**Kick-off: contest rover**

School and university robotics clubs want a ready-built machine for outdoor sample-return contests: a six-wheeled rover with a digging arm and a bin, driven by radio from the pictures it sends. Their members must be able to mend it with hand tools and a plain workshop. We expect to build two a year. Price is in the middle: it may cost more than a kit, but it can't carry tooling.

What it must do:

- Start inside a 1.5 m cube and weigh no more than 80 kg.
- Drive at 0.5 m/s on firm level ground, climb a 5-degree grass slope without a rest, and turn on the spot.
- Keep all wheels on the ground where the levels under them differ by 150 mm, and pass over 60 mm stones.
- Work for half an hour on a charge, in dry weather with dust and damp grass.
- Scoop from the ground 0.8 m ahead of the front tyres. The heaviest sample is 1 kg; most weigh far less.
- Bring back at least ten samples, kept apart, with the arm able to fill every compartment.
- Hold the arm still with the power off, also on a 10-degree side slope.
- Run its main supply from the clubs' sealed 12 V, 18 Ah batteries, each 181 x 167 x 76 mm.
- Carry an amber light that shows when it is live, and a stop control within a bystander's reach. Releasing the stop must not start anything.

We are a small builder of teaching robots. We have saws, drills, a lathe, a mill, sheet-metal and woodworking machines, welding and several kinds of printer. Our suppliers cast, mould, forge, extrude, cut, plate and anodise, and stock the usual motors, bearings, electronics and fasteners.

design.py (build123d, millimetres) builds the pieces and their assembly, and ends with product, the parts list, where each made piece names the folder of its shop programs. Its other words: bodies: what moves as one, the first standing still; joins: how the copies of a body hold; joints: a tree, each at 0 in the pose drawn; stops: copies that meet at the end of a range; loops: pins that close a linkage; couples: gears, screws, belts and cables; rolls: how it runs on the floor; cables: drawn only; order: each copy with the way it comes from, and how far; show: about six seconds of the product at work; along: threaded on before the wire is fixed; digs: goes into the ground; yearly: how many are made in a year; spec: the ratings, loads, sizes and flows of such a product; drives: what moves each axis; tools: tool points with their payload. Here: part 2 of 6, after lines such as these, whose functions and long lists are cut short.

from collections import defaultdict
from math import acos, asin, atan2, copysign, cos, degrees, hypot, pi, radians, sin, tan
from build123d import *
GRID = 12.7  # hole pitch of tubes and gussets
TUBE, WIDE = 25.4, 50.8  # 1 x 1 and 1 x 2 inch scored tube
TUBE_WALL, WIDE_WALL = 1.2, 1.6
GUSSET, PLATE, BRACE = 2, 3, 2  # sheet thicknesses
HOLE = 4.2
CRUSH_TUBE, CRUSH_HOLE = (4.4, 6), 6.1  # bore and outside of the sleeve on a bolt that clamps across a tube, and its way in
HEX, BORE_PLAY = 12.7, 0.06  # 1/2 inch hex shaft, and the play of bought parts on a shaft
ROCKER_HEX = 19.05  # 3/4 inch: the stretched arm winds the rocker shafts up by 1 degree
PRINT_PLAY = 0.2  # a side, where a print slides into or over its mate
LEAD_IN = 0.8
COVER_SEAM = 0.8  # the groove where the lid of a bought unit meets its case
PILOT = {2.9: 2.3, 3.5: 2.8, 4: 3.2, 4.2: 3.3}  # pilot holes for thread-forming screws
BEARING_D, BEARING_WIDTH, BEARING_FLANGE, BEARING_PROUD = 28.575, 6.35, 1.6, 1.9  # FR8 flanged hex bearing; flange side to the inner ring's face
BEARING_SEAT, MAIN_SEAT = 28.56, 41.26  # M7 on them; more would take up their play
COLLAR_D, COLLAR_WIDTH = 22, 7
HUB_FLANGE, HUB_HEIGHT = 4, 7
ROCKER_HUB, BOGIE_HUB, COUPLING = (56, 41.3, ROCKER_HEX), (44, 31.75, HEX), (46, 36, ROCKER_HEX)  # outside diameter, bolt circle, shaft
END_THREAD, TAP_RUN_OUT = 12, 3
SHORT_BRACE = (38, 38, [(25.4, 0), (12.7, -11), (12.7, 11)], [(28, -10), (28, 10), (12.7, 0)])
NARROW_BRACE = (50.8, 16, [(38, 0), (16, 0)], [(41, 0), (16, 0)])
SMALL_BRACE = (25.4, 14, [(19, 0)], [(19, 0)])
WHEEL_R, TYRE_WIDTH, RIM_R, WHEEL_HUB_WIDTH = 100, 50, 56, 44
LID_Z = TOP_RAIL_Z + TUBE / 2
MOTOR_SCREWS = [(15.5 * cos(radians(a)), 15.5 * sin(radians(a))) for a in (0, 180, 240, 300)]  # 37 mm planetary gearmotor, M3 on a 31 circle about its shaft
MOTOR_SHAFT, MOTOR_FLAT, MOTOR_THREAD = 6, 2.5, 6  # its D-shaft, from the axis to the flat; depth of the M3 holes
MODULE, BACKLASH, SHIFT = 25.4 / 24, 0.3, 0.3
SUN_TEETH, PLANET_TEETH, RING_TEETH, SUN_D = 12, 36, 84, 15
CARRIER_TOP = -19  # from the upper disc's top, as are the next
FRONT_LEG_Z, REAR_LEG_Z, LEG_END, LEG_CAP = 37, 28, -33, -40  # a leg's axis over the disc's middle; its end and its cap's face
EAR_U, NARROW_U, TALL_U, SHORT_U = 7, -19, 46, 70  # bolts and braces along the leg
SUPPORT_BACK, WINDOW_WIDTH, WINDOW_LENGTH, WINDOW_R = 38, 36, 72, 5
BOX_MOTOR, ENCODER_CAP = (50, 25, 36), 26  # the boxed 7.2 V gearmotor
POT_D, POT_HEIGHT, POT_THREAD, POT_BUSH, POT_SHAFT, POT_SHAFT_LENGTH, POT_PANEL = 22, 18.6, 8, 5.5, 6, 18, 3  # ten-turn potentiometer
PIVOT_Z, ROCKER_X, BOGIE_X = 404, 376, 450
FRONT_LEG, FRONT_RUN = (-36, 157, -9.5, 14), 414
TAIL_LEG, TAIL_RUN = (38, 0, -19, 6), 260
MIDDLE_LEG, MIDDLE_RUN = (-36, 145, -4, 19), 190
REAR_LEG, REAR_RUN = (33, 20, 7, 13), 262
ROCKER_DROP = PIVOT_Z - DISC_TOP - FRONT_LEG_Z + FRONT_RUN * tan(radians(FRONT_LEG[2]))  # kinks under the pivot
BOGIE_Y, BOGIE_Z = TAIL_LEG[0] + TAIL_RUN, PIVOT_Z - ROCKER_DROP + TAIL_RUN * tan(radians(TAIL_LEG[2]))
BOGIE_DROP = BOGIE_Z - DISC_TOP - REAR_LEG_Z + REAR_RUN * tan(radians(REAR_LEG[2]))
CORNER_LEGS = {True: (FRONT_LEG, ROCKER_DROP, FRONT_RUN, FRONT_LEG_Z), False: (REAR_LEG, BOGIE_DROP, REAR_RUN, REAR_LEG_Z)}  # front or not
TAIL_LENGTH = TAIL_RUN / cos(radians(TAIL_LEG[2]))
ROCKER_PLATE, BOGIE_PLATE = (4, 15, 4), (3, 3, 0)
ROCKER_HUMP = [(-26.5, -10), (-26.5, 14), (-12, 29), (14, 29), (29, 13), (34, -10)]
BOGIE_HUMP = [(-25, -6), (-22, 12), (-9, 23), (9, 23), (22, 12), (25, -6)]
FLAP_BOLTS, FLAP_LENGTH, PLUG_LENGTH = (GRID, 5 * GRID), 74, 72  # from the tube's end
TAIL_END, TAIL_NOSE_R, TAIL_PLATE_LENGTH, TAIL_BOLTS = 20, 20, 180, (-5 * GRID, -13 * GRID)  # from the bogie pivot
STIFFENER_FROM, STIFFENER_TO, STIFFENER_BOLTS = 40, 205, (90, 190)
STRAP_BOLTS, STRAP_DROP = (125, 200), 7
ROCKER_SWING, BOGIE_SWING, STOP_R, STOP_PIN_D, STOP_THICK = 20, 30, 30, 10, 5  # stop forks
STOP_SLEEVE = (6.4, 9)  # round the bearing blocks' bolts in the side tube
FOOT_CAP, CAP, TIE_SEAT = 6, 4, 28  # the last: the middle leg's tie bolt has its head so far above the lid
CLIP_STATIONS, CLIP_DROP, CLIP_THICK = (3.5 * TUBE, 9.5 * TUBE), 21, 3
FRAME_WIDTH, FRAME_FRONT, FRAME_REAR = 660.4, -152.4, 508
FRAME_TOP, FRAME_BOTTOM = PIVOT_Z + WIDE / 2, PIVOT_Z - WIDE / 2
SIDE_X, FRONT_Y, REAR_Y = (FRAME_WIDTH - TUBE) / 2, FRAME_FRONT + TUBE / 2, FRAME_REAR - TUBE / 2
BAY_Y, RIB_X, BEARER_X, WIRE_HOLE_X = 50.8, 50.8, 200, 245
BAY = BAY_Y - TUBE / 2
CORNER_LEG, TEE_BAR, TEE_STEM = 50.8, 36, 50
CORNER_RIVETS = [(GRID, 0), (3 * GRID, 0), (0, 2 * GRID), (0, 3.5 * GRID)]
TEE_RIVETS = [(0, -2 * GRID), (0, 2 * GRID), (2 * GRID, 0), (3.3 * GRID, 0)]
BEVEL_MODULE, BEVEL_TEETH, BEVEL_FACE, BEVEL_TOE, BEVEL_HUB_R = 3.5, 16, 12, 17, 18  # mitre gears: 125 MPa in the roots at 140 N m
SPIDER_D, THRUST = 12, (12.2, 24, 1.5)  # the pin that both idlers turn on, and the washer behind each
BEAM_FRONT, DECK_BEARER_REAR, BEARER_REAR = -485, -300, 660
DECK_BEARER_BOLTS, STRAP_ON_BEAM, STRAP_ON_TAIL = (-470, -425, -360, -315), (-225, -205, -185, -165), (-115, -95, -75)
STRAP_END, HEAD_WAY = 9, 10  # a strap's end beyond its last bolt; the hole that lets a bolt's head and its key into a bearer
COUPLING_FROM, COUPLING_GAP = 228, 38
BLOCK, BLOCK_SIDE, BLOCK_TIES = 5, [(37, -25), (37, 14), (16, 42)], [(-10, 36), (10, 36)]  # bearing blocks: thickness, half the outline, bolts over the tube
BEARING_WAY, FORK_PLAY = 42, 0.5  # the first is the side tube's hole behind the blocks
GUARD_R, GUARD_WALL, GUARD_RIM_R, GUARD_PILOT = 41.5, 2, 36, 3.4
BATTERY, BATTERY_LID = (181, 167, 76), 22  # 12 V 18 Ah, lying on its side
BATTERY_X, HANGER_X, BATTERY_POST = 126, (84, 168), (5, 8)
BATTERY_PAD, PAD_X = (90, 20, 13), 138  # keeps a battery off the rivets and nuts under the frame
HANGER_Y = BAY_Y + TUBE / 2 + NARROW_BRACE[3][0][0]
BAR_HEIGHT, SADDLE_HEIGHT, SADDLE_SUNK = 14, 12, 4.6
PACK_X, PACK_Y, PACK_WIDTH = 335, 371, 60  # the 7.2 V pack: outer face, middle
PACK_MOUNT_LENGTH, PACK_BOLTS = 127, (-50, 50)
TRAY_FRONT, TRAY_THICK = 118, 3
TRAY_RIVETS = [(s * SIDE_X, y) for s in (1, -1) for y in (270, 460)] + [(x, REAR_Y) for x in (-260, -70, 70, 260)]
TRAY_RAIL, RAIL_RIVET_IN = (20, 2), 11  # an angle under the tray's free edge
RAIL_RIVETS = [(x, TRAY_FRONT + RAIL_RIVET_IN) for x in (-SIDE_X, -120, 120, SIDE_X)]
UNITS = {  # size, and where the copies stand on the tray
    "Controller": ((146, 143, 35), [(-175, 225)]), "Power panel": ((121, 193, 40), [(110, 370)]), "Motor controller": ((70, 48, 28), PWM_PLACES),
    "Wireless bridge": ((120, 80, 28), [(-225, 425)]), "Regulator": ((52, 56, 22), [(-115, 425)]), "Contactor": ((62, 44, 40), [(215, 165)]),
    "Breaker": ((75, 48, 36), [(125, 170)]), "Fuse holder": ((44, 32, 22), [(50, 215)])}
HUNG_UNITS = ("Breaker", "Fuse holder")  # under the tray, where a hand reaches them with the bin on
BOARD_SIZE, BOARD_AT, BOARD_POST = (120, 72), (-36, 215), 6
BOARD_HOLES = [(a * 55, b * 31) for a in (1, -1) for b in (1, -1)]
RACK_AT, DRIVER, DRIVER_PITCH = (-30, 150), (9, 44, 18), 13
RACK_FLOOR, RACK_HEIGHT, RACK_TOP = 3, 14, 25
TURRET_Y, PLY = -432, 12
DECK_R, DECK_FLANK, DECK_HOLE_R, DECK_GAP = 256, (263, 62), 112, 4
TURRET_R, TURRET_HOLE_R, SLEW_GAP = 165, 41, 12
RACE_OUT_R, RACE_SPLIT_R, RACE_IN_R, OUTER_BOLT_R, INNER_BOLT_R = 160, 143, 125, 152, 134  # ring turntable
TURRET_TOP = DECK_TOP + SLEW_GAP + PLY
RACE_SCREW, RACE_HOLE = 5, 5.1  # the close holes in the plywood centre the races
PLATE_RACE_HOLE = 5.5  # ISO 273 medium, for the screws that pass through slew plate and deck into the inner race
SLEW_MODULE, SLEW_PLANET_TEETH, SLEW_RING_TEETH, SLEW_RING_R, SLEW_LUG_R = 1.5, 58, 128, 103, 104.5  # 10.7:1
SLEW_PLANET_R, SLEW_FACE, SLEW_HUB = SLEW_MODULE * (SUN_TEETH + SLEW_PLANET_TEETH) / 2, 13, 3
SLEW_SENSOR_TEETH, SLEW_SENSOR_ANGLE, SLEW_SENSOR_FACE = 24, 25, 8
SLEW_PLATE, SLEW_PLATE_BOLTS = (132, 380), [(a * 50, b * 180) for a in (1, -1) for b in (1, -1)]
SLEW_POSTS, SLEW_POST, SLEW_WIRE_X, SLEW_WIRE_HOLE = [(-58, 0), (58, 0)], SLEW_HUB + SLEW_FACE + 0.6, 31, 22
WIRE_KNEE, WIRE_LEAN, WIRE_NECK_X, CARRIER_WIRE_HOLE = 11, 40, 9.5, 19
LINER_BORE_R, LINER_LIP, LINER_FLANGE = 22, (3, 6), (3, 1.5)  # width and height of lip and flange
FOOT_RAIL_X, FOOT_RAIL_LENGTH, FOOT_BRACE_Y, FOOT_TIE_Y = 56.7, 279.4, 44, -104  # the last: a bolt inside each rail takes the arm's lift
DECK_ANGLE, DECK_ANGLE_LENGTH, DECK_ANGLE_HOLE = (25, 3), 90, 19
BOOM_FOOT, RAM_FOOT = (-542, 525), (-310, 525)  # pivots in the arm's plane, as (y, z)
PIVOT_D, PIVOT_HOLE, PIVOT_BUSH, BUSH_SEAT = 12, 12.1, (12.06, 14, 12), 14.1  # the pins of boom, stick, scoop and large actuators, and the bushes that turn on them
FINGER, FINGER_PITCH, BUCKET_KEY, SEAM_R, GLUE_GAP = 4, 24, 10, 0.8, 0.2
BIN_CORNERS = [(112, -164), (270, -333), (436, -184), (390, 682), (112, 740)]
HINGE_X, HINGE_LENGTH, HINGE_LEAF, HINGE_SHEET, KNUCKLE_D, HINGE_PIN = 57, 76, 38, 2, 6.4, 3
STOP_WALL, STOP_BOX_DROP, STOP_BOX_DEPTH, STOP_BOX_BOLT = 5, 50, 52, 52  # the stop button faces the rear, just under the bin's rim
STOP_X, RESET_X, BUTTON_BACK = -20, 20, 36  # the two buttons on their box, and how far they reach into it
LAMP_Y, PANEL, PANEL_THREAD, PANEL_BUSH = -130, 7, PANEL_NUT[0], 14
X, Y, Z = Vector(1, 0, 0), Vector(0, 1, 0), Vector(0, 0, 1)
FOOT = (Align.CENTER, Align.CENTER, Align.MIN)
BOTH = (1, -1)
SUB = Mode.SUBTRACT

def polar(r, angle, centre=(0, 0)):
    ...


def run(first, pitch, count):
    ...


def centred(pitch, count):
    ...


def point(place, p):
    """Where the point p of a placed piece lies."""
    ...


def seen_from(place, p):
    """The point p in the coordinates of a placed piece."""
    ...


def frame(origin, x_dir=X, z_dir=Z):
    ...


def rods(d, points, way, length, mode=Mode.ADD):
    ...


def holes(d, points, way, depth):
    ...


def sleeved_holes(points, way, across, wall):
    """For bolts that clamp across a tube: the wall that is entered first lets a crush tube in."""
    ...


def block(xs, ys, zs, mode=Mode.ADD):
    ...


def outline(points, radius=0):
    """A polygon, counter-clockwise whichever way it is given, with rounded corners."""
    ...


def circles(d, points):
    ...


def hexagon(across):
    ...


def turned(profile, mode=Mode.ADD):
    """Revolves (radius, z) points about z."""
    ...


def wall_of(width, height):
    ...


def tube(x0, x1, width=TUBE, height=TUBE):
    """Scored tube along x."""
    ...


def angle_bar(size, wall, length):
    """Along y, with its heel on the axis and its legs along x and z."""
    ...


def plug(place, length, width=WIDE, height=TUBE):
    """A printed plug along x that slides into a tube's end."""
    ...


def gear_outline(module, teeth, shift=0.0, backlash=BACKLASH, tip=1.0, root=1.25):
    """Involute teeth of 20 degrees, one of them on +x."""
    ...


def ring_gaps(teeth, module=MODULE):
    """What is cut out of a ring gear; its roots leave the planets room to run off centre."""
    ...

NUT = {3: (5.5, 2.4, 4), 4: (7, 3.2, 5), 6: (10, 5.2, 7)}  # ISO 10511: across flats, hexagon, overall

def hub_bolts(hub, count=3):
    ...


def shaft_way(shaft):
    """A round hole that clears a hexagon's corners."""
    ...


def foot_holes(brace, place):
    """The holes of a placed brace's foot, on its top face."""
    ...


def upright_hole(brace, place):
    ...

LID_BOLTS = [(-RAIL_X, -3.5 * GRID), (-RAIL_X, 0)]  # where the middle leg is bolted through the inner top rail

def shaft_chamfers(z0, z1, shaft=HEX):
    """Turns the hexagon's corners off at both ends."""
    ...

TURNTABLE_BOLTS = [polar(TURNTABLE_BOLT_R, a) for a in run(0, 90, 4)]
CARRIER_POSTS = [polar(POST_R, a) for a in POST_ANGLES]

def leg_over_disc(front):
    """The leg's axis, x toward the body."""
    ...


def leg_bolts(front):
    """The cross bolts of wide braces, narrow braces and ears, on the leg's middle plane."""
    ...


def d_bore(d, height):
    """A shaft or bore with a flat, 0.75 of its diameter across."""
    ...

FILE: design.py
def make_potentiometer_shaft():
    with BuildPart() as shaft:
        add(Pos(0, 0, -POT_SHAFT_LENGTH) * d_bore(POT_SHAFT, POT_SHAFT_LENGTH))
        rods(POT_SHAFT, [(0, 0, -3)], Z, 6)
    return shaft.part


def make_leg_support(front):
    """Plugs the leg's end, reaches down through the disc, and houses the steering motor."""
    leg = leg_over_disc(front)
    under, over = [[point(leg, (u, 0, h)) for u in (LEG_END, SUPPORT_BACK)] for h in (-TUBE / 2, TUBE / 2)]
    side = [(LEG_CAP, CARRIER_TOP), (SUPPORT_BACK, CARRIER_TOP), (SUPPORT_BACK, under[1].Z + (SUPPORT_BACK - under[1].X) * (under[1].Z - under[0].Z) / (under[1].X - under[0].X)),
            (under[0].X, under[0].Z), (over[0].X, over[0].Z), (LEG_CAP, over[0].Z - 1)]
    with BuildPart() as support:
        extrude(Plane.XZ * outline(side), WIDE / 2, both=True)
        plug(leg * Pos(LEG_END, 0, 0), 50 if front else WINDOW_LENGTH + 4)
        with Locations(leg):
            for s in BOTH:
                block((EAR_U - 14, EAR_U + 14), (s * (WIDE / 2 + 0.1), s * (WIDE / 2 + 4)), (-TUBE / 2 - 6, 9))
                block((EAR_U - 14, EAR_U + 14), (s * 20, s * (WIDE / 2 + 4)), (-TUBE / 2 - 6, -TUBE / 2))
        if not front:
            half, far = WINDOW_WIDTH / 2 - PRINT_PLAY, LEG_END + WINDOW_LENGTH - PRINT_PLAY
            with BuildSketch(Plane(leg)) as tongue:
                add(outline([(LEG_END, -half), (far, -half), (far, half), (LEG_END, half)]))
                fillet(tongue.vertices().group_by(Axis.X)[-1], WINDOW_R)
            extrude(amount=TUBE / 2, both=True)
        extrude(Plane.XY.offset(CARRIER_TOP) * outline([(a * (BOX_MOTOR[0] / 2 + 0.5), b * (BOX_MOTOR[1] / 2 + 0.5)) for a, b in ((1, 1), (-1, 1), (-1, -1), (1, -1))], 6), BOX_MOTOR[2] + 0.5, mode=SUB)
        block((-10, 10), (0, 40), (CARRIER_TOP, CARRIER_TOP + POT_HEIGHT + 9), SUB)  # room for the potentiometer and the motor's lead
        holes(PILOT[3.5], [(*p, CARRIER_TOP) for p in CARRIER_POSTS], Z, 18)
        holes(PILOT[4.2], [(LEG_CAP, y, z) for z, y in SHORT_BRACE[2][1:]], X, 13)
        holes(4.4, [p + Y * 40 for p in leg_bolts(front)[1:]], -Y, 80)
    return support.part


# ---------------------------------------------------------------- rocker and bogie; the right side is built, the left is its mirror
def leg_axis(leg, drop, hand=1):
    """A leg's axis from its kink, seen from the pivot of its bridge."""
    kink, heading, rise, _ = leg
    return Pos(0, kink, -drop) * Rot(0, 0, 90 - hand * heading) * Rot(0, -rise, 0)


def disc_on(front, hand=1):
    """The upper disc under a corner leg, seen from the pivot of its bridge."""
    leg, drop, reach, height = CORNER_LEGS[front]
    return Pos(0, leg[0], -drop) * Rot(0, 0, 90 - hand * leg[1]) * Pos(reach, 0, reach * tan(radians(leg[2])) - height) * Rot(0, 0, 180)


def handed(part, hand):
    with BuildPart() as twin:
        add(part)
        if hand < 0:
            mirror(about=Plane.YZ, mode=Mode.REPLACE)
    return twin.part


def side_holes(start, end, bolts):
    """A leg's cross holes: one for each bolt (x, z), and the stock row between them."""
    row = [(x, 0) for x in run(start + GRID, TUBE, round((end - start - GRID) / TUBE)) if x < end - 6 and all(abs(x - b[0]) > 8 for b in bolts)]
    holes(HOLE, [(x, WIDE / 2, z) for x, z in row + bolts], -Y, WIDE)


def flap_bolts(leg):
    return [(leg[3] + s, 0) for s in FLAP_BOLTS]


def corner_leg_end(front):
    leg, _, reach, _ = CORNER_LEGS[front]
    return reach / cos(radians(leg[2])) - LEG_END


def make_corner_leg(front):
    """The rear leg lies lower on its disc, and is forked round the steering motor."""
    leg, drop, _, _ = CORNER_LEGS[front]
    disc, end = leg_axis(leg, drop).inverse() * disc_on(front), corner_leg_end(front)
    bolts = [point(disc, b) for b in leg_bolts(front)]
    with BuildPart() as part:
        tube(leg[3], end, WIDE, TUBE)
        side_holes(leg[3], end, flap_bolts(leg) + [(p.X, p.Z) for p in bolts])
        holes(CRUSH_HOLE, [bolts[0] + Y * WIDE / 2], -Y, WIDE_WALL)
        if not front:
            with BuildSketch():
                with Locations((end, 0)):
                    RectangleRounded(2 * WINDOW_LENGTH, WINDOW_WIDTH, WINDOW_R)
            extrude(amount=TUBE, both=True, mode=SUB)
            holes(11, [(point(disc, (*TURNTABLE_BOLTS[0], NUT[4][2])).X, 0, -TUBE / 2)], Z, WIDE_WALL)  # over one of the turntable's nuts
    return part.part


def make_tail_tube():
    end = TAIL_LENGTH - TAIL_END
    with BuildPart() as tail:
        tube(TAIL_LEG[3], end, WIDE, TUBE)
        side_holes(TAIL_LEG[3], end - 12, flap_bolts(TAIL_LEG) + [(TAIL_LENGTH + s, 0) for s in TAIL_BOLTS])
        holes(6.2, [(TAIL_LENGTH - STOP_R, WIDE / 2, 0)], -Y, WIDE)
        holes(CRUSH_HOLE, [(TAIL_LENGTH + s, WIDE / 2, 0) for s in TAIL_BOLTS], -Y, WIDE_WALL)
        for way, bolts in ((Z, STIFFENER_BOLTS), (-Z, STRAP_BOLTS)):
            sleeved_holes([Vector(x, s * GRID) + way * TUBE / 2 for x in bolts for s in BOTH], -way, TUBE, WIDE_WALL)
    return tail.part


def middle_foot(hand=1):
    """The end face of the middle leg's foot, on the cage's lid, seen from the bogie pivot; x runs on along the leg."""
    return Pos(0, MIDDLE_LEG[0], WHEEL_R + LID_Z + GUSSET - BOGIE_Z) * Rot(0, 0, 90 - hand * MIDDLE_LEG[1]) * Pos(MIDDLE_RUN, 0, 0)


def middle_braces(hand=1):
    """Two on the foot's end and one on the leg's outer side, seen from the foot."""
    return [Pos(0, -hand * GRID, 0), Pos(0, hand * GRID, 0), frame((-30, hand * WIDE / 2, 0), hand * Y)]


def middle_lid(hand=1):
    """The top of the middle cage's lid, seen from the bogie pivot: the first brace stands on the inner top rail."""
    first = point(middle_foot() * middle_braces()[0], (*SMALL_BRACE[3][0], 0)) - Vector(LID_BOLTS[0])
    return Vector(hand * first.X, first.Y, first.Z)


def middle_brace_feet():
    return [point(middle_foot() * place, (*SMALL_BRACE[3][0], 0)) - middle_lid() for place in middle_braces()]


def middle_leg_end():
    return (MIDDLE_RUN - FOOT_CAP) / cos(radians(MIDDLE_LEG[2]))


def middle_tie(hand=1):
    """The upright bolt through leg, foot, lid and top rail, at the lid's height, seen from the bogie pivot."""
    return middle_lid(hand) + Vector(hand * LID_BOLTS[1][0], LID_BOLTS[1][1])


def make_middle_leg(hand):
    axis, end = leg_axis(MIDDLE_LEG, BOGIE_DROP, hand), middle_leg_end()
    side = seen_from(axis, upright_hole(SMALL_BRACE, middle_foot(hand) * middle_braces(hand)[2]))
    tie = axis.inverse() * Pos(middle_tie(hand))
    with BuildPart() as leg:
        tube(MIDDLE_LEG[3], end, WIDE, TUBE)
        side_holes(MIDDLE_LEG[3], end, flap_bolts(MIDDLE_LEG) + [(side.X, side.Z)])
        with Locations(tie):
            holes(HOLE, [(0, 0, 0)], Z, TIE_SEAT)
            holes(9, [(0, 0, TIE_SEAT)], Z, 20)  # lets the screw's head down on to the plug
    return leg.part


def make_middle_foot(hand):
    """Plugs the middle leg and wedges it on the cage's lid."""
    leg = middle_foot(hand).inverse() * leg_axis(MIDDLE_LEG, BOGIE_DROP, hand) * Pos(middle_leg_end(), 0, 0)
    under, back, over = point(leg, (0, 0, -TUBE / 2)), point(leg, (-40, 0, -TUBE / 2)), point(leg, (0, 0, TUBE / 2))
    side, tie = upright_hole(SMALL_BRACE, middle_braces(hand)[2]), seen_from(middle_foot(hand), middle_tie(hand))
    with BuildPart() as foot:
        extrude(Plane.XZ * outline([(0, 0), (0, over.Z - 1), (over.X, over.Z), (under.X, under.Z), (back.X, back.Z), (back.X, 0)]), WIDE / 2, both=True)
        plug(leg * Rot(0, 0, 180), 40)
        holes(PILOT[4.2], [(0, s * GRID, SMALL_BRACE[2][0][0]) for s in BOTH], -X, 13)
        holes(4.4, [(side.X, WIDE / 2, side.Z)], -Y, WIDE)
        holes(4.4, [tie], Z, TIE_SEAT)
        holes(9, [tie + Z * TIE_SEAT], Z, 20)
    return foot.part


def mitre_y(leg, x):
    """Where a face at x from the bridge's middle turns to follow the leg."""
    ahead = 1 if leg[1] < 90 else -1
    return leg[0] - ahead * x * tan(radians(splay(leg) / 2))


def splay(leg):
    return min(leg[1], 180 - leg[1])


def make_bridge_core(hump, legs, drop, hub, sheet, hand):
    """The printed knuckle of a rocker or bogie, with a plug for each leg."""
    floor, half, (thick, bend, _) = -drop - TUBE / 2, WIDE / 2, sheet
    far = [[point(leg_axis((*leg[:2], 0, 0), 0), (40, s * half, 0)) for s in BOTH] for leg in legs]
    plan = [(half, mitre_y(legs[0], half)), *[(p.X, p.Y) for p in far[0]], (-half, mitre_y(legs[0], -half)), (-half, mitre_y(legs[1], -half)), *[(p.X, p.Y) for p in far[1]], (half, mitre_y(legs[1], half))]
    with BuildPart() as core:
        extrude(Plane.YZ * outline([(legs[0][0] - 2, floor), (legs[0][0] - 2, floor + TUBE), *hump, (legs[1][0] + 2, floor + TUBE), (legs[1][0] + 2, floor)]), 60, both=True)
        for leg in legs:
            with Locations(leg_axis(leg, drop)):
                block((-9, leg[3]), (-half - 3, half + 3), (-TUBE / 2, TUBE / 2))
        with BuildSketch() as between:
            add(outline(plan))
            for leg in legs:
                if splay(leg):
                    for s in BOTH:
                        fillet(between.vertices().sort_by_distance((s * half, mitre_y(leg, s * half), 0))[0], bend + thick * (s > 0))
        extrude(amount=60, both=True, mode=Mode.INTERSECT)
        for leg in legs:
            with Locations(leg_axis(leg, drop)):
                block((leg[3] - PRINT_PLAY, leg[3] + 40), (-half - 3, half + 3), (-TUBE, TUBE), SUB)
            plug(leg_axis(leg, drop) * Pos(leg[3] - PRINT_PLAY, 0, 0), PLUG_LENGTH)
            with Locations(leg_axis(leg, drop)):
                holes(4.4, [(x, half, 0) for x, _ in flap_bolts(leg)], -Y, WIDE)
                holes(16, [(leg[3] + x, 0, TUBE / 2) for x in (28, 48)], -Z, TUBE)
        holes(shaft_way(hub[2]), [(half, 0, 0)], -X, WIDE)
        holes(4.4, [(half, *p) for p in hub_bolts(hub)], -X, WIDE)
    return handed(core.part, hand)


def make_bridge_plate(hump, legs, drop, hub, sheet, outer, hand):
    """A side plate of a bridge: flat round the hub, with a flap bent out along each leg."""
    thick, bend, belly = sheet
    x = WIDE / 2 if outer else -WIDE / 2 - thick  # its inboard face
    ends = []
    with BuildPart() as plate:
        for leg in legs:
            ahead, angle, axis = (1 if leg[1] < 90 else -1), splay(leg), leg_axis(leg, drop)
            start = mitre_y(leg, x) - ahead * (thick + bend) * tan(radians(angle / 2))
            across = -ahead * (x + thick / 2)  # the flap's middle, beside the leg's axis
            root = (x + thick + bend) * tan(radians(angle / 2))  # along the leg, where the flap is flat again
            middle, tall = root * tan(radians(leg[2])) - drop, TUBE / cos(radians(leg[2]))
            low, high = middle - tall / 2 - belly, middle + tall / 2
            ends.append([(start, low), (start, high)])
            if angle:
                with BuildSketch() as edge:
                    add(outline([(x, low), (x + thick, low), (x + thick, high), (x, high)]))
                revolve(Pos(0, start, 0) * (Plane.XZ * edge.sketch), Axis((x + thick + bend, start, 0), (0, 0, -ahead)), angle)
            upright = Plane(leg_axis((*leg[:2], 0, 0), 0) * Pos(0, across, 0) * Rot(90, 0, 0))
            tip = [seen_from(upright.location, point(axis, (leg[3] + FLAP_LENGTH, 0, h))) for h in (-TUBE / 2, TUBE / 2)]
            extrude(upright * outline([(root, low), *[(p.X, p.Y) for p in tip], (root, high)]), thick / 2, both=True)
            with Locations(axis):
                holes(HOLE, [(leg[3] + s, across + thick, 0) for s in run(GRID, GRID, 5)], -Y, 2 * thick)
        extrude(Plane.YZ.offset(x) * outline([*ends[0], *hump, *ends[1][::-1]]), thick)
        holes(shaft_way(hub[2]), [(x, 0, 0)], X, thick)
        holes(HOLE, [(x, *p) for p in hub_bolts(hub)], X, thick)
    return handed(plate.part, hand)


ROCKER_BRIDGE = (ROCKER_HUMP, (FRONT_LEG, TAIL_LEG), ROCKER_DROP, ROCKER_HUB, ROCKER_PLATE)
BOGIE_BRIDGE = (BOGIE_HUMP, (MIDDLE_LEG, REAR_LEG), BOGIE_DROP, BOGIE_HUB, BOGIE_PLATE)


def make_tail_plate():
    """Carries a bogie bearing; x runs along the tail to the pivot."""
    with BuildPart() as plate:
        with BuildSketch() as side:
            Circle(TAIL_NOSE_R)
            add(outline([(-TAIL_PLATE_LENGTH, -TUBE / 2), (0, -TUBE / 2), (0, TUBE / 2), (-TAIL_PLATE_LENGTH, TUBE / 2)], 2))
            fillet(side.vertices().filter_by_position(Axis.X, -TAIL_NOSE_R, -5), 30)
            circles(BEARING_SEAT, [(0, 0)])
            circles(6.2, [(-STOP_R, 0)])
            circles(HOLE, [(x, 0) for x in run(-4 * GRID, -GRID, 10)])
        extrude(amount=PLATE / 2, both=True)
    return plate.part


def make_tail_cap():
    """Closes the tail between its plates; the bogie shaft passes through it."""
    with BuildPart() as cap:
        with BuildSketch(Plane.XZ):
            Circle(TAIL_NOSE_R)
            with Locations((-TAIL_END / 2, 0)):
                Rectangle(TAIL_END, TUBE)
        extrude(amount=WIDE / 2, both=True)
        plug(Pos(-TAIL_END, 0, 0) * Rot(0, 0, 180), 24)
        holes(BEARING_D + 1, [(0, WIDE / 2, 0)], -Y, WIDE)
        holes(6.4, [(-STOP_R, WIDE / 2, 0)], -Y, WIDE)
    return cap.part


def make_stiffener():
    with BuildPart() as bar:
        tube(STIFFENER_FROM, STIFFENER_TO)
        sleeved_holes([(x, 0, -TUBE / 2) for x in STIFFENER_BOLTS], Z, TUBE, TUBE_WALL)
        holes(HOLE, [(x, TUBE / 2, 0) for x in run(STIFFENER_FROM + GRID, TUBE, 6)], -Y, TUBE)
    return bar.part


def make_tube_cap(width, height, peak=0):
    """Glued into a tube that runs along -z; a peak makes its face a low pyramid."""
    inset = 2 * (wall_of(width, height) + PRINT_PLAY)
    with BuildPart() as cap:
        with BuildSketch():
            Rectangle(width - inset, height - inset)
        extrude(amount=-8)
        chamfer(cap.edges().group_by(Axis.Z)[0], LEAD_IN)
        Box(width, height, CAP, align=FOOT)
        if peak:
            with BuildSketch(Plane.XY.offset(CAP)):
                Rectangle(width, height)
            with BuildSketch(Plane.XY.offset(CAP + peak)):
                Rectangle(3, height - width + 3)
            loft()
        block(*[(3 - size / 2 + inset / 2, size / 2 - inset / 2 - 3) for size in (width, height)], (-8, 0), SUB)
    return cap.part


def make_tail_strap():
    with BuildPart() as strap:
        with BuildSketch():
            with Locations((sum(STRAP_BOLTS) / 2, 0)):
                RectangleRounded(101.6, 16, 3)
            circles(HOLE, [(x, 0) for x in STRAP_BOLTS])
        extrude(amount=BRACE)
    return strap.part


def make_stop_fork(swing, toward_pin, shaft):
    """Keyed to a pivot's shaft; its horns meet a pin at each end of the swing."""
    reach, horn = STOP_R + 6, 10
    side = [polar(STOP_PIN_D / 2 + gap, swing + 90, polar(r, swing)) for r, gap in ((STOP_R - 9, 0), (reach, 0), (reach, horn), (0, horn))]
    with BuildPart() as fork:
        with BuildSketch():
            add(outline(side + [(x, -y) for x, y in side[::-1]], 1.5).rotate(Axis.Z, toward_pin))
            Circle(STOP_PIN_D / 2 + horn + 1)
            add(hexagon(shaft + 0.15), mode=SUB)
        extrude(amount=STOP_THICK)
    return fork.part


def end_threads(length, d=5):
    """For the end screws of a shaft along z."""
    for z, way in ((length, -Z), (0, Z)):
        holes(d, [(0, 0, z)], way, END_THREAD)
        holes({5: 4.2, 6: 5}[d], [(0, 0, z)], way, END_THREAD + TAP_RUN_OUT)


def make_hex_shaft(length, shaft=HEX, thread=5):
    with BuildPart() as part:
        extrude(hexagon(shaft), length)
        shaft_chamfers(0, length, shaft)
        end_threads(length, thread)
    return part.part


def make_pin(d, length):
    """Bright steel, kept in by a screw and a washer at each end."""
    with BuildPart() as pin:
        Cylinder(d / 2, length, align=FOOT)
        chamfer(pin.edges().filter_by(GeomType.CIRCLE), 0.5)
        end_threads(length)
    return pin.part


def make_cable_clip():
    """Riveted to a leg's side, which lies on y = 0; the eye hangs under the leg."""
    with BuildPart() as clip:
        with BuildSketch(Plane.XZ):
            with Locations((0, -CLIP_DROP / 2 - 1)):
                SlotCenterToCenter(CLIP_DROP + 2, 14, rotation=90)
        extrude(amount=-CLIP_THICK)
        holes(HOLE, [(0, 0, 0)], Y, CLIP_THICK)
        rods(16, [(-4, -5, -CLIP_DROP)], X, 8)
        holes(12, [(-8, -6, -CLIP_DROP)], X, 16)
    return clip.part


# ---------------------------------------------------------------- body frame
CORNER_GUSSETS = [(a, b) for a in BOTH for b in (FRONT_Y, REAR_Y)]
INNER_GUSSETS, OUTER_GUSSETS = [[frame((s * x, t * BAY_Y, 0), -t * Y) for s in BOTH for t in BOTH] for x in (RIB_X, BEARER_X)]
TEE_GUSSETS = [frame((s * SIDE_X, t * BAY_Y, 0), -s * X) for s in BOTH for t in BOTH] + INNER_GUSSETS
REAR_GUSSETS = [frame((s * BEARER_X, REAR_Y, 0), -Y) for s in BOTH]
BEARER_BOLTS = (FRONT_Y, *STRAP_ON_TAIL, *sorted(t * (BAY_Y - u) for t in BOTH for u in (0, TEE_RIVETS[2][0])))  # through bearer, strap or gusset, frame and beam tie
HANGERS = [frame((s * x, t * (BAY_Y + TUBE / 2), FRAME_BOTTOM), t * Y) for s in BOTH for x in HANGER_X for t in BOTH]
HANGER_BOLT_Z = NARROW_BRACE[2][0][0] - WIDE / 2
DECK_BOLT_Y = (-457, -388)


def corner_gusset(side, y):
    """x runs along the end tube, y along the side tube."""
    along, back = -side * X, Y if y < 0 else -Y
    return frame((side * SIDE_X, y, 0), along, along.cross(back))

def frame_rivets(top):
    """The gussets' rivets on the top or the underside of the frame, in plan. The inner ribs take the gears' thrust, and are held above and below."""
    corners = [point(corner_gusset(*at), (*p, 0)) for at in CORNER_GUSSETS if top or at[1] < 0 for p in CORNER_RIVETS]
    beside_bearers = [point(place, (*p, 0)) for place in OUTER_GUSSETS + REAR_GUSSETS for p in TEE_RIVETS[:2] if top]
    return corners + beside_bearers + [point(place, (*p, 0)) for place in (TEE_GUSSETS if top else INNER_GUSSETS) for p in TEE_RIVETS]


def on_bearers(stations, z=0):
    return [Vector(s * BEARER_X, y, z) for s in BOTH for y in stations]


def frame_member(places, length):
    """An upright 1 x 2 tube about its middle, with a hole wherever a rivet or a bearer's bolt meets one of its copies."""
    def met(points):
        return sorted({round(p.X, 3) for place in places for p in (seen_from(place, at) for at in points) if abs(p.Y) < 1 and abs(p.X) < length / 2})

    tube(-length / 2, length / 2, TUBE, WIDE)
    for way, rivets in ((1, met(frame_rivets(True))), (-1, met(frame_rivets(False) + [Vector(p) for p in TRAY_RIVETS + RAIL_RIVETS]))):
        if rivets:
            holes(HOLE, [(x, 0, way * WIDE / 2) for x in rivets], -way * Z, WIDE_WALL)
    bolts = met(on_bearers((*DECK_BEARER_BOLTS, *STRAP_ON_BEAM, *BEARER_BOLTS, REAR_Y)))
    if bolts:
        sleeved_holes([(x, 0, -WIDE / 2) for x in bolts], Z, WIDE, WIDE_WALL)


SIDE_LENGTH, CROSS_LENGTH, BEAM_LENGTH = REAR_Y - FRONT_Y - TUBE, FRAME_WIDTH - 2 * TUBE, FRAME_FRONT - BEAM_FRONT
SIDE_MIDDLE, BEAM_MIDDLE = (FRONT_Y + REAR_Y) / 2, (FRAME_FRONT + BEAM_FRONT) / 2
SIDE_TUBES = [frame((s * SIDE_X, SIDE_MIDDLE, PIVOT_Z), Y) for s in BOTH]
CROSS_TUBES = [frame((0, t * BAY_Y, PIVOT_Z), t * X) for t in (-1, 1)]  # y points away from the differential
INNER_RIBS, OUTER_RIBS = [[frame((s * x, 0, PIVOT_Z), Y) for s in BOTH] for x in (RIB_X, BEARER_X)]
BEAMS, BEAM_TAILS = [[frame((s * BEARER_X, y, PIVOT_Z), Y) for s in BOTH] for y in (BEAM_MIDDLE, (FRONT_Y - BAY_Y) / 2)]


def make_end_tube(rear):
    with BuildPart() as part:
        frame_member([Pos(0, REAR_Y if rear else FRONT_Y, 0)], FRAME_WIDTH)
    return part.part


def make_side_tube():
    with BuildPart() as part:
        frame_member(SIDE_TUBES, SIDE_LENGTH)
        holes(BEARING_WAY, [(-SIDE_MIDDLE, TUBE / 2, 0)], -Y, TUBE)
        holes(STOP_SLEEVE[1] + 0.1, [(s * STOP_R - SIDE_MIDDLE, TUBE / 2, 0) for s in BOTH], -Y, TUBE)
        sleeved_holes([(PACK_Y + y - SIDE_MIDDLE, 0, -WIDE / 2) for y in PACK_BOLTS], Z, WIDE, WIDE_WALL)
    return part.part


def make_cross_tube():
    with BuildPart() as part:
        frame_member(CROSS_TUBES, CROSS_LENGTH)
        holes(BEARING_SEAT, [(s * WIRE_HOLE_X, TUBE / 2, 0) for s in BOTH], -Y, TUBE)
        holes(BEARING_SEAT, [(0, TUBE / 2, 0)], -Y, WIDE_WALL)
        holes(SPIDER_D + 0.1, [(0, -TUBE / 2, 0)], Y, WIDE_WALL)
        sleeved_holes([(s * x, TUBE / 2, HANGER_BOLT_Z) for s in BOTH for x in HANGER_X], -Y, TUBE, WIDE_WALL)
        holes(GUARD_PILOT, [(0, 0, WIDE / 2)], -Z, WIDE_WALL)
    return part.part


def make_rib(inner):
    with BuildPart() as rib:
        frame_member(INNER_RIBS if inner else OUTER_RIBS, 2 * BAY)
        holes(MAIN_SEAT if inner else shaft_way(ROCKER_HEX) + 1, [(0, TUBE / 2, 0)], -Y, TUBE)
    return rib.part


def make_bearing_block():
    """One lies on each face of a side tube; the outer one seats the rocker's bearing."""
    with BuildPart() as plate:
        with BuildSketch():
            add(outline(BLOCK_SIDE + [(-x, y) for x, y in BLOCK_SIDE[::-1]], 5))
            circles(MAIN_SEAT, [(0, 0)])
            circles(STOP_SLEEVE[0], [(s * STOP_R, 0) for s in BOTH])
            circles(HOLE, BLOCK_TIES)
        extrude(amount=BLOCK)
    return plate.part


def make_beam():
    """Carries the turret ahead of the frame."""
    with BuildPart() as beam:
        frame_member(BEAMS, BEAM_LENGTH)
    return beam.part


def make_beam_tail():
    """Carries a beam on from the front tube to the cross tube, in line with the outer rib."""
    with BuildPart() as tail:
        frame_member(BEAM_TAILS, -BAY_Y - FRONT_Y - TUBE)
    return tail.part


def bearer_tube(y0, y1, bolts):
    """x is the rover's y. The bolts' heads lie inside it."""
    tube(y0, y1)
    holes(HOLE, [(y, 0, -TUBE / 2) for y in bolts], Z, TUBE_WALL)
    holes(HEAD_WAY, [(y, 0, TUBE / 2) for y in bolts], -Z, TUBE_WALL)


def make_bearer():
    """Lies on the frame, under the bin; it stops short of the bin's nose, which dips when the bin is tipped."""
    with BuildPart() as bearer:
        bearer_tube(FRAME_FRONT, BEARER_REAR, (*BEARER_BOLTS, REAR_Y))
        sleeved_holes([(REAR_Y, -TUBE / 2, 0)], Y, TUBE, TUBE_WALL)
    return bearer.part


def make_deck_bearer():
    with BuildPart() as bearer:
        bearer_tube(BEAM_FRONT, DECK_BEARER_REAR, DECK_BEARER_BOLTS)
        sleeved_holes([(y, TUBE / 2, TUBE / 2 - DECK_ANGLE_HOLE) for y in DECK_BOLT_Y], -Y, TUBE, TUBE_WALL)
    return bearer.part


def make_beam_strap(last):
    """Splices a beam across the front tube, as far as the last bolt: the strap above, the longer tie below; x is the rover's y.
    When the rover tips on a caught bucket a beam carries 200 N m: 950 N on each of its four bolts, under a quarter of what shears one."""
    bolts = [y for y in STRAP_ON_BEAM + BEARER_BOLTS if y <= last]
    with BuildPart() as strap:
        with BuildSketch():
            add(outline([(y, s * TUBE / 2) for y, side in ((bolts[0] - STRAP_END, BOTH), (last + STRAP_END, BOTH[::-1])) for s in side], 2))
            circles(HOLE, [(y, 0) for y in bolts])
        extrude(amount=GUSSET)
    return strap.part


def make_corner_gusset():
    edge = TUBE / 2
    with BuildPart() as gusset:
        with BuildSketch():
            add(outline([(-edge, -edge), (CORNER_LEG, -edge), (CORNER_LEG, edge), (edge, edge), (edge, CORNER_LEG), (-edge, CORNER_LEG)], 2))
            circles(HOLE, CORNER_RIVETS + [(0, 0), (2 * GRID, 0), (0, GRID)])
        extrude(amount=GUSSET / 2, both=True)
    return gusset.part


def make_tee_gusset():
    edge = TUBE / 2
    half = [(-edge, TEE_BAR), (edge, TEE_BAR), (edge, edge), (TEE_STEM, edge)]
    with BuildPart() as gusset:
        with BuildSketch():
            add(outline(half + [(x, -y) for x, y in half[::-1]], 2))
            circles(HOLE, TEE_RIVETS + [(0, y) for y in centred(GRID, 3)] + [(GRID, 0)])
        extrude(amount=GUSSET / 2, both=True)
    return gusset.part


BEVEL_BACK = BAY - BEARING_PROUD  # from the apex
ROCKER_HUB_FACE, BOGIE_HUB_FACE = [WIDE / 2 + sheet[0] + HUB_HEIGHT for sheet in (ROCKER_PLATE, BOGIE_PLATE)]  # from a bridge's middle
TAIL_FACE = WIDE / 2 + PLATE + BEARING_PROUD  # from the tail's middle to its bearings' inner rings
ROCKER_SHAFT, SPIDER, BOGIE_SHAFT = ROCKER_X + ROCKER_HUB_FACE - BEVEL_TOE, 2 * (BAY + WIDE_WALL), BOGIE_X + BOGIE_HUB_FACE - ROCKER_X + TAIL_FACE
ROCKER_SPACER = ROCKER_X - ROCKER_HUB_FACE - FRAME_WIDTH / 2 - BLOCK - BEARING_PROUD
FORK_X = FRAME_WIDTH / 2 - TUBE - BLOCK - FORK_PLAY - STOP_THICK  # the inner face of the rocker's stop fork
FORK_SPACER = FORK_X - COUPLING_FROM - COUPLING_GAP - COLLAR_WIDTH
BOGIE_SPACER = BOGIE_X - BOGIE_HUB_FACE - ROCKER_X - TAIL_FACE - STOP_THICK - 0.1


def make_spider():
    """Fixed between the cross tubes. Two idlers share the body's pitch moment, 140 N m with the arm stretched ahead."""
    return make_pin(SPIDER_D, SPIDER)


def make_bevel_gear(idler):
    """A mitre gear; its apex is the origin, its hub toward +z. An idler has a round bore, a side gear a hexagon."""
    pitch_r, m, back = BEVEL_MODULE * BEVEL_TEETH / 2, BEVEL_MODULE, BAY - THRUST[2] - 0.1 if idler else BEVEL_BACK
    toe = 1 - BEVEL_FACE / (pitch_r * 2 ** 0.5)
    heel = [(-1.4 * m, 0.92 * m), (-0.5 * m, 0.87 * m), (0, 0.74 * m), (0.5 * m, 0.53 * m), (0.9 * m, 0.32 * m)]  # height over the pitch cone, half width

    def section(scale):
        flank = [Vector(pitch_r + h / 2 ** 0.5, w, pitch_r - h / 2 ** 0.5) * scale for h, w in heel]
        return Face(Wire.make_polygon(flank + [Vector(p.X, -p.Y, p.Z) for p in flank[::-1]]))

    root = (pitch_r - 1.2 * m / 2 ** 0.5, pitch_r + 1.2 * m / 2 ** 0.5)
    with BuildPart() as tooth:
        loft([section(toe), section(1)], ruled=True)
    with BuildPart() as gear:
        turned([(0, BEVEL_TOE), (root[0] * toe - 3, BEVEL_TOE), (root[0] * toe, root[1] * toe), root, (root[0] - 2, root[1] + 2), (BEVEL_HUB_R, root[1] + 2), (BEVEL_HUB_R - 4.5, back), (0, back)])
        with PolarLocations(0, BEVEL_TEETH):
            add(tooth.part)
        if idler:
            holes(SPIDER_D + BORE_PLAY, [(0, 0, 0)], Z, back)
        else:
            extrude(hexagon(ROCKER_HEX + BORE_PLAY), back, mode=SUB)
    return gear.part


def make_gear_guard():
    """A dome about the bevels' apex, with an ear on each cross tube."""
    with BuildPart() as guard:
        Sphere(GUARD_R + GUARD_WALL)
        split(bisect_by=Plane.XY.offset(WIDE / 2))
        with BuildSketch(Plane.XY.offset(WIDE / 2)):
            Circle(GUARD_RIM_R)
            RectangleRounded(24, 2 * (BAY_Y + 9), 6)
            circles(4.5, [(0, t * BAY_Y) for t in BOTH])
        extrude(amount=3)
        Sphere(GUARD_R, mode=SUB)
        block((-9, 9), (-GUARD_R, -15), (WIDE / 2 + 3, WIDE / 2 + 8), SUB)  # a slot to grease the teeth through
    return guard.part


# ---------------------------------------------------------------- batteries and electronics
def make_battery(width=BATTERY[0]):
    """Its top face lies on z = 0; the terminals stand in a step at the rear."""
    _, length, height = BATTERY
    with BuildPart() as battery:
        block((-width / 2, width / 2), (-length / 2, length / 2), (-height, 0))
        chamfer(battery.edges().filter_by(Axis.Y), 2)
        with BuildSketch(Plane.XZ.offset(BATTERY_LID - length / 2)):
            with Locations((0, -height / 2)):
                Rectangle(width, height)
                RectangleRounded(width - 2 * COVER_SEAM, height - 2 * COVER_SEAM, 3, mode=SUB)
        extrude(amount=COVER_SEAM, mode=SUB)
        for s in BOTH:
            block((s * (width / 2 - 22), s * width / 2), (length / 2 - 20, length / 2), (-height, 25 - height), SUB)
            block((s * (width / 2 - 17), s * (width / 2 - 5)), (length / 2 - 20, length / 2 - 4), (10 - height, 14 - height))
    return battery.part


def cradle_bar(height, stops=()):
    """A battery lies on z = 0, between two shoulders; an arm runs out to a lug at each of the stops along y."""
    half = BATTERY[1] / 2 + PRINT_PLAY
    with BuildSketch() as plan:
        SlotCenterToCenter(2 * HANGER_Y, 20)
        for y in stops:
            with Locations((0, y / 2)):
                RectangleRounded(26, abs(y) + 20, 5)
    extrude(plan.sketch, -height)
    for s in BOTH:
        block((s * half, s * (half + 8)), (-7, 7), (0, 8))
    for y in stops:
        block((-10, 10), (y + copysign(PRINT_PLAY, y), y + copysign(8, y)), (0, 14))
    holes(4.4, [(s * HANGER_Y, 0, 0) for s in BOTH], -Z, height)


def make_battery_bar():
    with BuildPart() as bar:
        cradle_bar(BAR_HEIGHT, [BATTERY_X + BATTERY[0] / 2 - HANGER_X[1]])
        with BuildSketch():
            SlotOverall(BATTERY[1] - 30, 9)  # a trough under the battery
        extrude(amount=-BAR_HEIGHT / 2, mode=SUB)
    return bar.part


def make_battery_pad():
    with BuildPart() as pad:
        Box(*BATTERY_PAD, align=FOOT)
        fillet(pad.edges().filter_by(Axis.Z), 3)
        holes(14, [(x, 0, 0) for x in centred(17, 5)], Z, BATTERY_PAD[2])
    return pad.part


def make_pack_bar():
    with BuildPart() as bar:
        cradle_bar(BAR_HEIGHT, [PACK_X - SIDE_X, PACK_X - PACK_WIDTH - SIDE_X])
    return bar.part


def make_pack_saddle():
    with BuildPart() as saddle:
        cradle_bar(SADDLE_HEIGHT)
        holes(4.4, [(x, 0, 0) for x in PACK_BOLTS], -Z, SADDLE_HEIGHT)
        holes(8.5, [(x, 0, 0) for x in PACK_BOLTS], -Z, SADDLE_SUNK)
    return saddle.part


def make_pack_mount():
    with BuildPart() as mount:
        tube(-PACK_MOUNT_LENGTH / 2, PACK_MOUNT_LENGTH / 2)
        sleeved_holes([(y, 0, -TUBE / 2) for y in PACK_BOLTS], Z, TUBE, TUBE_WALL)
    return mount.part


def unit_screws(size):
    return [(s * (size[0] / 2 - 8), s * (size[1] / 2 - 8)) for s in BOTH]


def shifted(at, points):
    return [(at[0] + x, at[1] + y) for x, y in points]


def unit_places(name):
    """On the tray's top, or turned over under it."""
    return [Pos(*at, -TRAY_THICK) * Rot(180, 0, 0) if name in HUNG_UNITS else Pos(*at) for at in UNITS[name][1]]


def unit_screw_heads(name):
    return [point(place, (*p, -TRAY_THICK)) for place in unit_places(name) for p in unit_screws(UNITS[name][0])]


RACK_SCREWS = [(s * 52, 0) for s in BOTH]


def make_tray():
    """Notched for the pack's mount."""
    edge, notch, (y0, y1) = FRAME_WIDTH / 2, FRAME_WIDTH / 2 - TUBE - 2, [PACK_Y + s * (PACK_MOUNT_LENGTH / 2 + 2) for s in (-1, 1)]
    with BuildPart() as tray:
        with BuildSketch():
            add(outline([(-edge, TRAY_FRONT), (edge, TRAY_FRONT), (edge, y0), (notch, y0), (notch, y1), (edge, y1), (edge, FRAME_REAR), (-edge, FRAME_REAR)], 3))
            circles(HOLE, TRAY_RIVETS + RAIL_RIVETS + shifted(RACK_AT, RACK_SCREWS) + [(p.X, p.Y) for name in UNITS for p in unit_screw_heads(name)])
            circles(3.4, shifted(BOARD_AT, BOARD_HOLES))
            circles(14, on_bearers([REAR_Y]))  # round the bearers' rear nuts
        extrude(amount=-TRAY_THICK)
    return tray.part


def make_tray_rail():
    with BuildPart() as rail:
        angle_bar(*TRAY_RAIL, FRAME_WIDTH)
        holes(HOLE, [(RAIL_RIVET_IN, x, 0) for x, _ in RAIL_RIVETS], Z, TRAY_RAIL[1])
    return rail.part


def make_unit(name):
    """A bought electrical unit: its case, and the ribs, fuses or terminals on its top."""
    size = length, width, height = UNITS[name][0]
    with BuildPart() as unit:
        Box(length, width, height - 8, align=FOOT)
        fillet(unit.edges().filter_by(Axis.Z), 4)
        with Locations((0, 0, height - 8)):
            if name in ("Breaker", "Contactor"):
                Box(length - 34, width - 10, 8, align=FOOT)
                rods(6, [(s * (length / 2 - 8), 0, 0) for s in BOTH], Z, 8)
            elif name == "Power panel":
                with GridLocations(26, 19, 2, 8):
                    Box(20, 7, 8, align=FOOT)
                with GridLocations(length - 22, 19, 2, 8):
                    Box(18, 15, 6, align=FOOT)
            elif name == "Motor controller":
                with GridLocations(6, 0, 7, 1):
                    Box(2, width - 8, 8, align=FOOT)
                with GridLocations(length - 14, 18, 2, 2):
                    Cylinder(3.5, 3, align=FOOT)
            else:
                Box(length - 24, width - 24, 8, align=FOOT)
        holes(4, [(*p, 0) for p in unit_screws(size)], Z, 8)
    return unit.part


def make_expansion_board():
    with BuildPart() as board:
        with BuildSketch():
            RectangleRounded(*BOARD_SIZE, 2)
            circles(3.2, BOARD_HOLES)
        extrude(amount=1.6)
    return board.part


def make_small_driver():
    with BuildPart() as driver:
        Box(*DRIVER, align=FOOT)
        chamfer(driver.edges().filter_by(Axis.Y), 1)
    return driver.part


def make_driver_rack():
    """Seven pockets for the small motors' drivers."""
    with BuildPart() as rack:
        Box(2 * RACK_SCREWS[0][0] + 12, DRIVER[1] + 6, RACK_HEIGHT, align=FOOT)
        fillet(rack.edges().filter_by(Axis.Z), 4)
        with Locations(*[(x, 0, RACK_FLOOR) for x in centred(DRIVER_PITCH, 7)]):
            Box(DRIVER[0] + 2 * PRINT_PLAY, DRIVER[1] + 2 * PRINT_PLAY, DRIVER[2], align=FOOT, mode=SUB)
        holes(4.4, [(*p, 0) for p in RACK_SCREWS], Z, RACK_HEIGHT)
    return rack.part


def make_driver_bar():
    """Stands on the rack's ends and keeps the drivers in their pockets."""
    end, under = RACK_SCREWS[0][0], RACK_FLOOR + DRIVER[2] + PRINT_PLAY
    with BuildPart() as bar:
        block((-end - 6, end + 6), (-6, 6), (RACK_HEIGHT, RACK_TOP))
        fillet(bar.edges().filter_by(Axis.Z), 3)
        block((6 - end, end - 6), (-6, 6), (RACK_HEIGHT, under), SUB)
        holes(4.4, [(*p, 0) for p in RACK_SCREWS], Z, RACK_TOP)
    return bar.part


def make_stop_box():
    """Holds the stop and reset buttons on the bin's wall; z points away from the wall, y up."""
    with BuildPart() as box:
        Box(RESET_X - STOP_X + 46, 46, STOP_BOX_DEPTH, align=FOOT)
        Box(2 * STOP_BOX_BOLT + 16, 18, 4, align=FOOT)
        fillet(box.edges().filter_by(Axis.Z), 3)
        Box(RESET_X - STOP_X + 40, 40, STOP_BOX_DEPTH - PANEL, align=FOOT, mode=SUB)
        block((STOP_X - 3, STOP_X + 3), (-23, 0), (0, 6), SUB)  # for the lead
        holes(PANEL_THREAD + 0.4, [(x, 0, 0) for x in (STOP_X, RESET_X)], Z, STOP_BOX_DEPTH)
        holes(4.4, [(s * STOP_BOX_BOLT, 0, 0) for s in BOTH], Z, 4)
    return box.part


MUSHROOM_HEAD, FLUSH_HEAD = [(9, 6), (9, 14), (20, 16), (20, 22), (12, 27), (0, 28)], [(14, 10), (12, 10), (12, 8), (0, 8)]


def make_button(head):
    """For a 22 mm panel hole."""
    with BuildPart() as button:
        turned([(0, -BUTTON_BACK), (9.5, -BUTTON_BACK), (9.5, -PANEL_BUSH), (PANEL_THREAD / 2, -PANEL_BUSH), (PANEL_THREAD / 2, 0), (15, 0), (15, 6), *head])
    return button.part


# ---------------------------------------------------------------- turret, from the slew axis
OUTER_RACE_BOLTS = [polar(OUTER_BOLT_R, a) for a in run(30, 60, 6)]
INNER_RACE_BOLTS = [polar(INNER_BOLT_R, a) for a in run(22.5, 45, 8)]
PLATE_RACE_BOLTS = [p for p in INNER_RACE_BOLTS if abs(p[0]) < SLEW_PLATE[0] / 2]  # these also hold the slew plate, and are tightened once the gears' mesh is set
DECK_RACE_BOLTS = [p for p in INNER_RACE_BOLTS if p not in PLATE_RACE_BOLTS]
SLEW_LUGS = [polar(SLEW_LUG_R, a) for a in run(0, 120, 3)]
SLEW_PINS = [(0, SLEW_PLANET_R), (0, -SLEW_PLANET_R)]
SLEW_SENSOR_AT = polar(SLEW_MODULE * (SLEW_RING_TEETH - SLEW_SENSOR_TEETH) / 2, SLEW_SENSOR_ANGLE)
SLEW_MOTOR_SCREWS = [(-y, x) for x, y in MOTOR_SCREWS]
DECK_ANGLE_Y = sum(DECK_BOLT_Y) / 2
DECK_BOLTS = [(s * BEARER_X + t * (TUBE / 2 + DECK_ANGLE_HOLE), y - TURRET_Y) for s in BOTH for y in DECK_BOLT_Y for t in BOTH]
FOOT_TIES = [(s * FOOT_RAIL_X, FOOT_TIE_Y) for s in BOTH]
FOOT_BRACES = [frame((s * (FOOT_RAIL_X + t * TUBE / 2), y, 0), s * t * X) for s in BOTH for t, y in ((1, -FOOT_BRACE_Y), (1, FOOT_BRACE_Y), (-1, FOOT_BRACE_Y))]
FOOT_BRACE_SCREWS = [p for place in FOOT_BRACES for p in foot_holes(SHORT_BRACE, place) if p.length > TURRET_HOLE_R + 11]
HINGE_SCREWS = (-26, 0, 26)
HINGE_SCREW_Y = BIN_CORNERS[0][1] - DECK_GAP - HINGE_LEAF + 12


def make_deck_angle():
    """One lies on each side of a bearer, under the deck."""
    with BuildPart() as bar:
        angle_bar(*DECK_ANGLE, DECK_ANGLE_LENGTH)
        holes(HOLE, [(DECK_ANGLE_HOLE, y - DECK_ANGLE_Y, 0) for y in DECK_BOLT_Y], Z, DECK_ANGLE[1])
        holes(HOLE, [(0, y - DECK_ANGLE_Y, DECK_ANGLE_HOLE) for y in DECK_BOLT_Y], X, DECK_ANGLE[1])
    return bar.part


def make_deck():
    """Round in front; behind, it follows the bin's front walls."""
    right = [polar(DECK_R, -5), DECK_FLANK, (BIN_CORNERS[0][0] - DECK_GAP, BIN_CORNERS[0][1] - DECK_GAP - TURRET_Y)]
    left = [(-x, y) for x, y in right[::-1]]
    with BuildPart() as deck:
        with BuildSketch():
            with BuildLine():
                Polyline(*right, *left)
                ThreePointArc(left[-1], (0, -DECK_R), right[0])
            make_face()
            Circle(DECK_HOLE_R, mode=SUB)
            circles(4.5, DECK_BOLTS + SLEW_PLATE_BOLTS)
            circles(RACE_HOLE, DECK_RACE_BOLTS)
            circles(PLATE_RACE_HOLE, PLATE_RACE_BOLTS)
        extrude(amount=PLY)
        holes(2.1, [(s * HINGE_X + x, HINGE_SCREW_Y - TURRET_Y, PLY) for s in BOTH for x in HINGE_SCREWS], -Z, PLY)
    return deck.part


def make_turret_disc():
    with BuildPart() as disc:
        with BuildSketch():
            Circle(TURRET_R)
            Circle(TURRET_HOLE_R, mode=SUB)  # for the liner
            circles(4.5, FOOT_TIES + SLEW_LUGS[:1])
            circles(RACE_HOLE, OUTER_RACE_BOLTS)
        extrude(amount=-PLY)
        with Locations(*SLEW_LUGS[1:]):
            CounterSinkHole(2.1, 4.1, PLY, 90)  # these lie under the rails
        holes(2.4, [(p.X, p.Y, 0) for p in FOOT_BRACE_SCREWS], -Z, PLY)
    return disc.part


def make_turret_liner():
    """A bell mouth, glued into the turret disc from below and, but for its raised lip, flush with its top, which lies on z = 0."""
    outside, (lip, rise), (flange, drop) = TURRET_HOLE_R - GLUE_GAP / 2, LINER_LIP, LINER_FLANGE
    with BuildPart() as liner:
        turned([(LINER_BORE_R, rise), (LINER_BORE_R, -1), (LINER_BORE_R + PLY + drop + 1, -PLY - drop), (outside + flange, -PLY - drop), (outside + flange, -PLY), (outside, -PLY),
                (outside, -LEAD_IN), (outside - LEAD_IN, 0), (LINER_BORE_R + lip, 0), (LINER_BORE_R + lip, rise)])
        fillet(liner.edges().filter_by(GeomType.CIRCLE).filter_by_position(Axis.Z, -1.1, -0.9), 6)
        fillet(liner.edges().filter_by(GeomType.CIRCLE).group_by(Axis.Z)[-1], 1.2)
    return liner.part


def make_race(outer):
    """A ring of the slew turntable; z = 0 on the deck."""
    middle, gap = SLEW_GAP / 2, 0.1 if outer else 0
    track = [(RACE_SPLIT_R + gap, middle - 2), (RACE_SPLIT_R + 2 + gap, middle), (RACE_SPLIT_R + gap, middle + 2)]
    far, z0, z1 = (RACE_OUT_R, 1, SLEW_GAP) if outer else (RACE_IN_R, 0, SLEW_GAP - 1)
    with BuildPart() as race:
        turned([(far, z0), (RACE_SPLIT_R + gap, z0), *track, (RACE_SPLIT_R + gap, z1), (far, z1)])
        holes(RACE_SCREW, [(*p, z0) for p in (OUTER_RACE_BOLTS if outer else INNER_RACE_BOLTS)], Z, z1 - z0)
    return race.part


SLEW_RING_HEIGHT = PLY + SLEW_GAP - SLEW_HUB + 0.5


def make_slew_ring():
    """Hangs from the turret disc, which lies on z = 0."""
    with BuildPart() as ring:
        with BuildSketch():
            Circle(SLEW_RING_R)
            with Locations(*SLEW_LUGS):
                Circle(6)
            add(ring_gaps(SLEW_RING_TEETH, SLEW_MODULE).rotate(Axis.Z, 180 / SLEW_RING_TEETH), mode=SUB)
        extrude(amount=-SLEW_RING_HEIGHT)
        for d, lugs in ((4.2, SLEW_LUGS[:1]), (4, SLEW_LUGS[1:])):
            holes(PILOT[d], [(*p, 0) for p in lugs], -Z, 15)
    return ring.part


def make_slew_sun():
    with BuildPart() as sun:
        extrude(gear_outline(SLEW_MODULE, SUN_TEETH, SHIFT, tip=0.8), SLEW_FACE)
        holes(MOTOR_SHAFT + 0.03, [(0, 0, 0)], Z, SLEW_FACE)
        block((-2, 2), (-MOTOR_SHAFT / 2 - 0.5, -MOTOR_FLAT - 0.03), (0, SLEW_FACE))
    return sun.part


def make_slew_plate():
    """The lower carrier: it closes the deck's opening from below, and keeps fingers from the gears."""
    with BuildPart() as plate:
        with BuildSketch():
            RectangleRounded(*SLEW_PLATE, 12)
            Circle(DECK_HOLE_R + 3)
            circles(HOLE, SLEW_PLATE_BOLTS + SLEW_PINS)
            circles(PLATE_RACE_HOLE, PLATE_RACE_BOLTS)
            circles(POT_THREAD + 0.2, [SLEW_SENSOR_AT])
            circles(3.8, SLEW_POSTS)
            circles(12.2, [(0, 0)])
            circles(3.3, SLEW_MOTOR_SCREWS)
            circles(SLEW_WIRE_HOLE, [(s * SLEW_WIRE_X, 0) for s in BOTH])
            circles(60, [(0, s * 146) for s in BOTH])
        extrude(amount=-PLATE)
    return plate.part


def make_slew_carrier():
    """The upper carrier; its posts stand on z = 0. Two fences keep the arm's cables off the sun."""
    with BuildPart() as carrier:
        with BuildSketch(Plane.XY.offset(SLEW_POST)):
            add(outline([polar(78, a) for a in run(0, 90, 4)], 14))
        extrude(amount=4)
        for s in BOTH:
            block((s * 11.5, s * 13.5), (-6.5, 6.5), (SLEW_HUB, SLEW_POST))
            holes(CARRIER_WIRE_HOLE, [(s * SLEW_WIRE_X, 0, WIRE_KNEE)], Vector(-s * tan(radians(WIRE_LEAN)), 0, 1), 30)
            holes(CARRIER_WIRE_HOLE + 1, [(s * SLEW_WIRE_X, 0, SLEW_POST)], Z, 4)
        rods(16, [(*p, 0) for p in SLEW_POSTS], Z, SLEW_POST)
        holes(PILOT[3.5], [(*p, 0) for p in SLEW_POSTS], Z, 12)
        holes(4.4, [(*p, SLEW_POST) for p in SLEW_PINS], Z, 4)
        holes(MOTOR_SHAFT + 1.5, [(0, 0, SLEW_POST)], Z, 4)
    return carrier.part


EYE_BRACKET_WALL_Y, EYE_BRACKET_DROP, EYE_WALL, EYE_SIZE = -113, 88, 6, (56, 40, 56)


def make_eye_bracket():
    """Hangs the network camera under the deck, on the slew plate's front bolts."""
    wall, bolts = EYE_BRACKET_WALL_Y, [p for p in SLEW_PLATE_BOLTS if p[1] < 0]
    with BuildPart() as bracket:
        block((-60, 60), (bolts[0][1] - 10, wall), (-4, 0))
        block((-40, 40), (wall - EYE_WALL, wall), (-EYE_BRACKET_DROP, 0))
        block((-40, 40), (wall - 52, wall), (-EYE_BRACKET_DROP, 4 - EYE_BRACKET_DROP))
        holes(4.4, [(*p, 0) for p in bolts], -Z, 4)
        holes(11, [(*p, 0) for p in PLATE_RACE_BOLTS if p[1] < 0], -Z, 4)
        holes(6.4, [(0, wall, 4 - EYE_BRACKET_DROP + EYE_SIZE[2] / 2)], -Y, EYE_WALL)
    return bracket.part


def make_network_camera():
    """Its back lies on z = 0."""
    with BuildPart() as camera:
        Box(EYE_SIZE[0], EYE_SIZE[2], EYE_SIZE[1] - 8, align=FOOT)
        fillet(camera.edges().filter_by(Axis.Z), 8)
        Cylinder(12, EYE_SIZE[1], align=FOOT)
        holes(6, [(0, 0, 0)], Z, 9)
    return camera.part


def make_foot_rail():
    with BuildPart() as rail:
        tube(-FOOT_RAIL_LENGTH / 2, FOOT_RAIL_LENGTH / 2, TUBE, WIDE)
        holes(PIVOT_HOLE, [(y - TURRET_Y, TUBE / 2, z - TURRET_TOP - WIDE / 2) for y, z in (BOOM_FOOT, RAM_FOOT)], -Y, TUBE)
        sleeved_holes([(s * FOOT_BRACE_Y, TUBE / 2, SHORT_BRACE[2][0][0] - WIDE / 2) for s in BOTH], -Y, TUBE, WIDE_WALL)
        holes(HOLE, [(FOOT_TIE_Y, 0, -WIDE / 2)], Z, WIDE_WALL)
    return rail.part
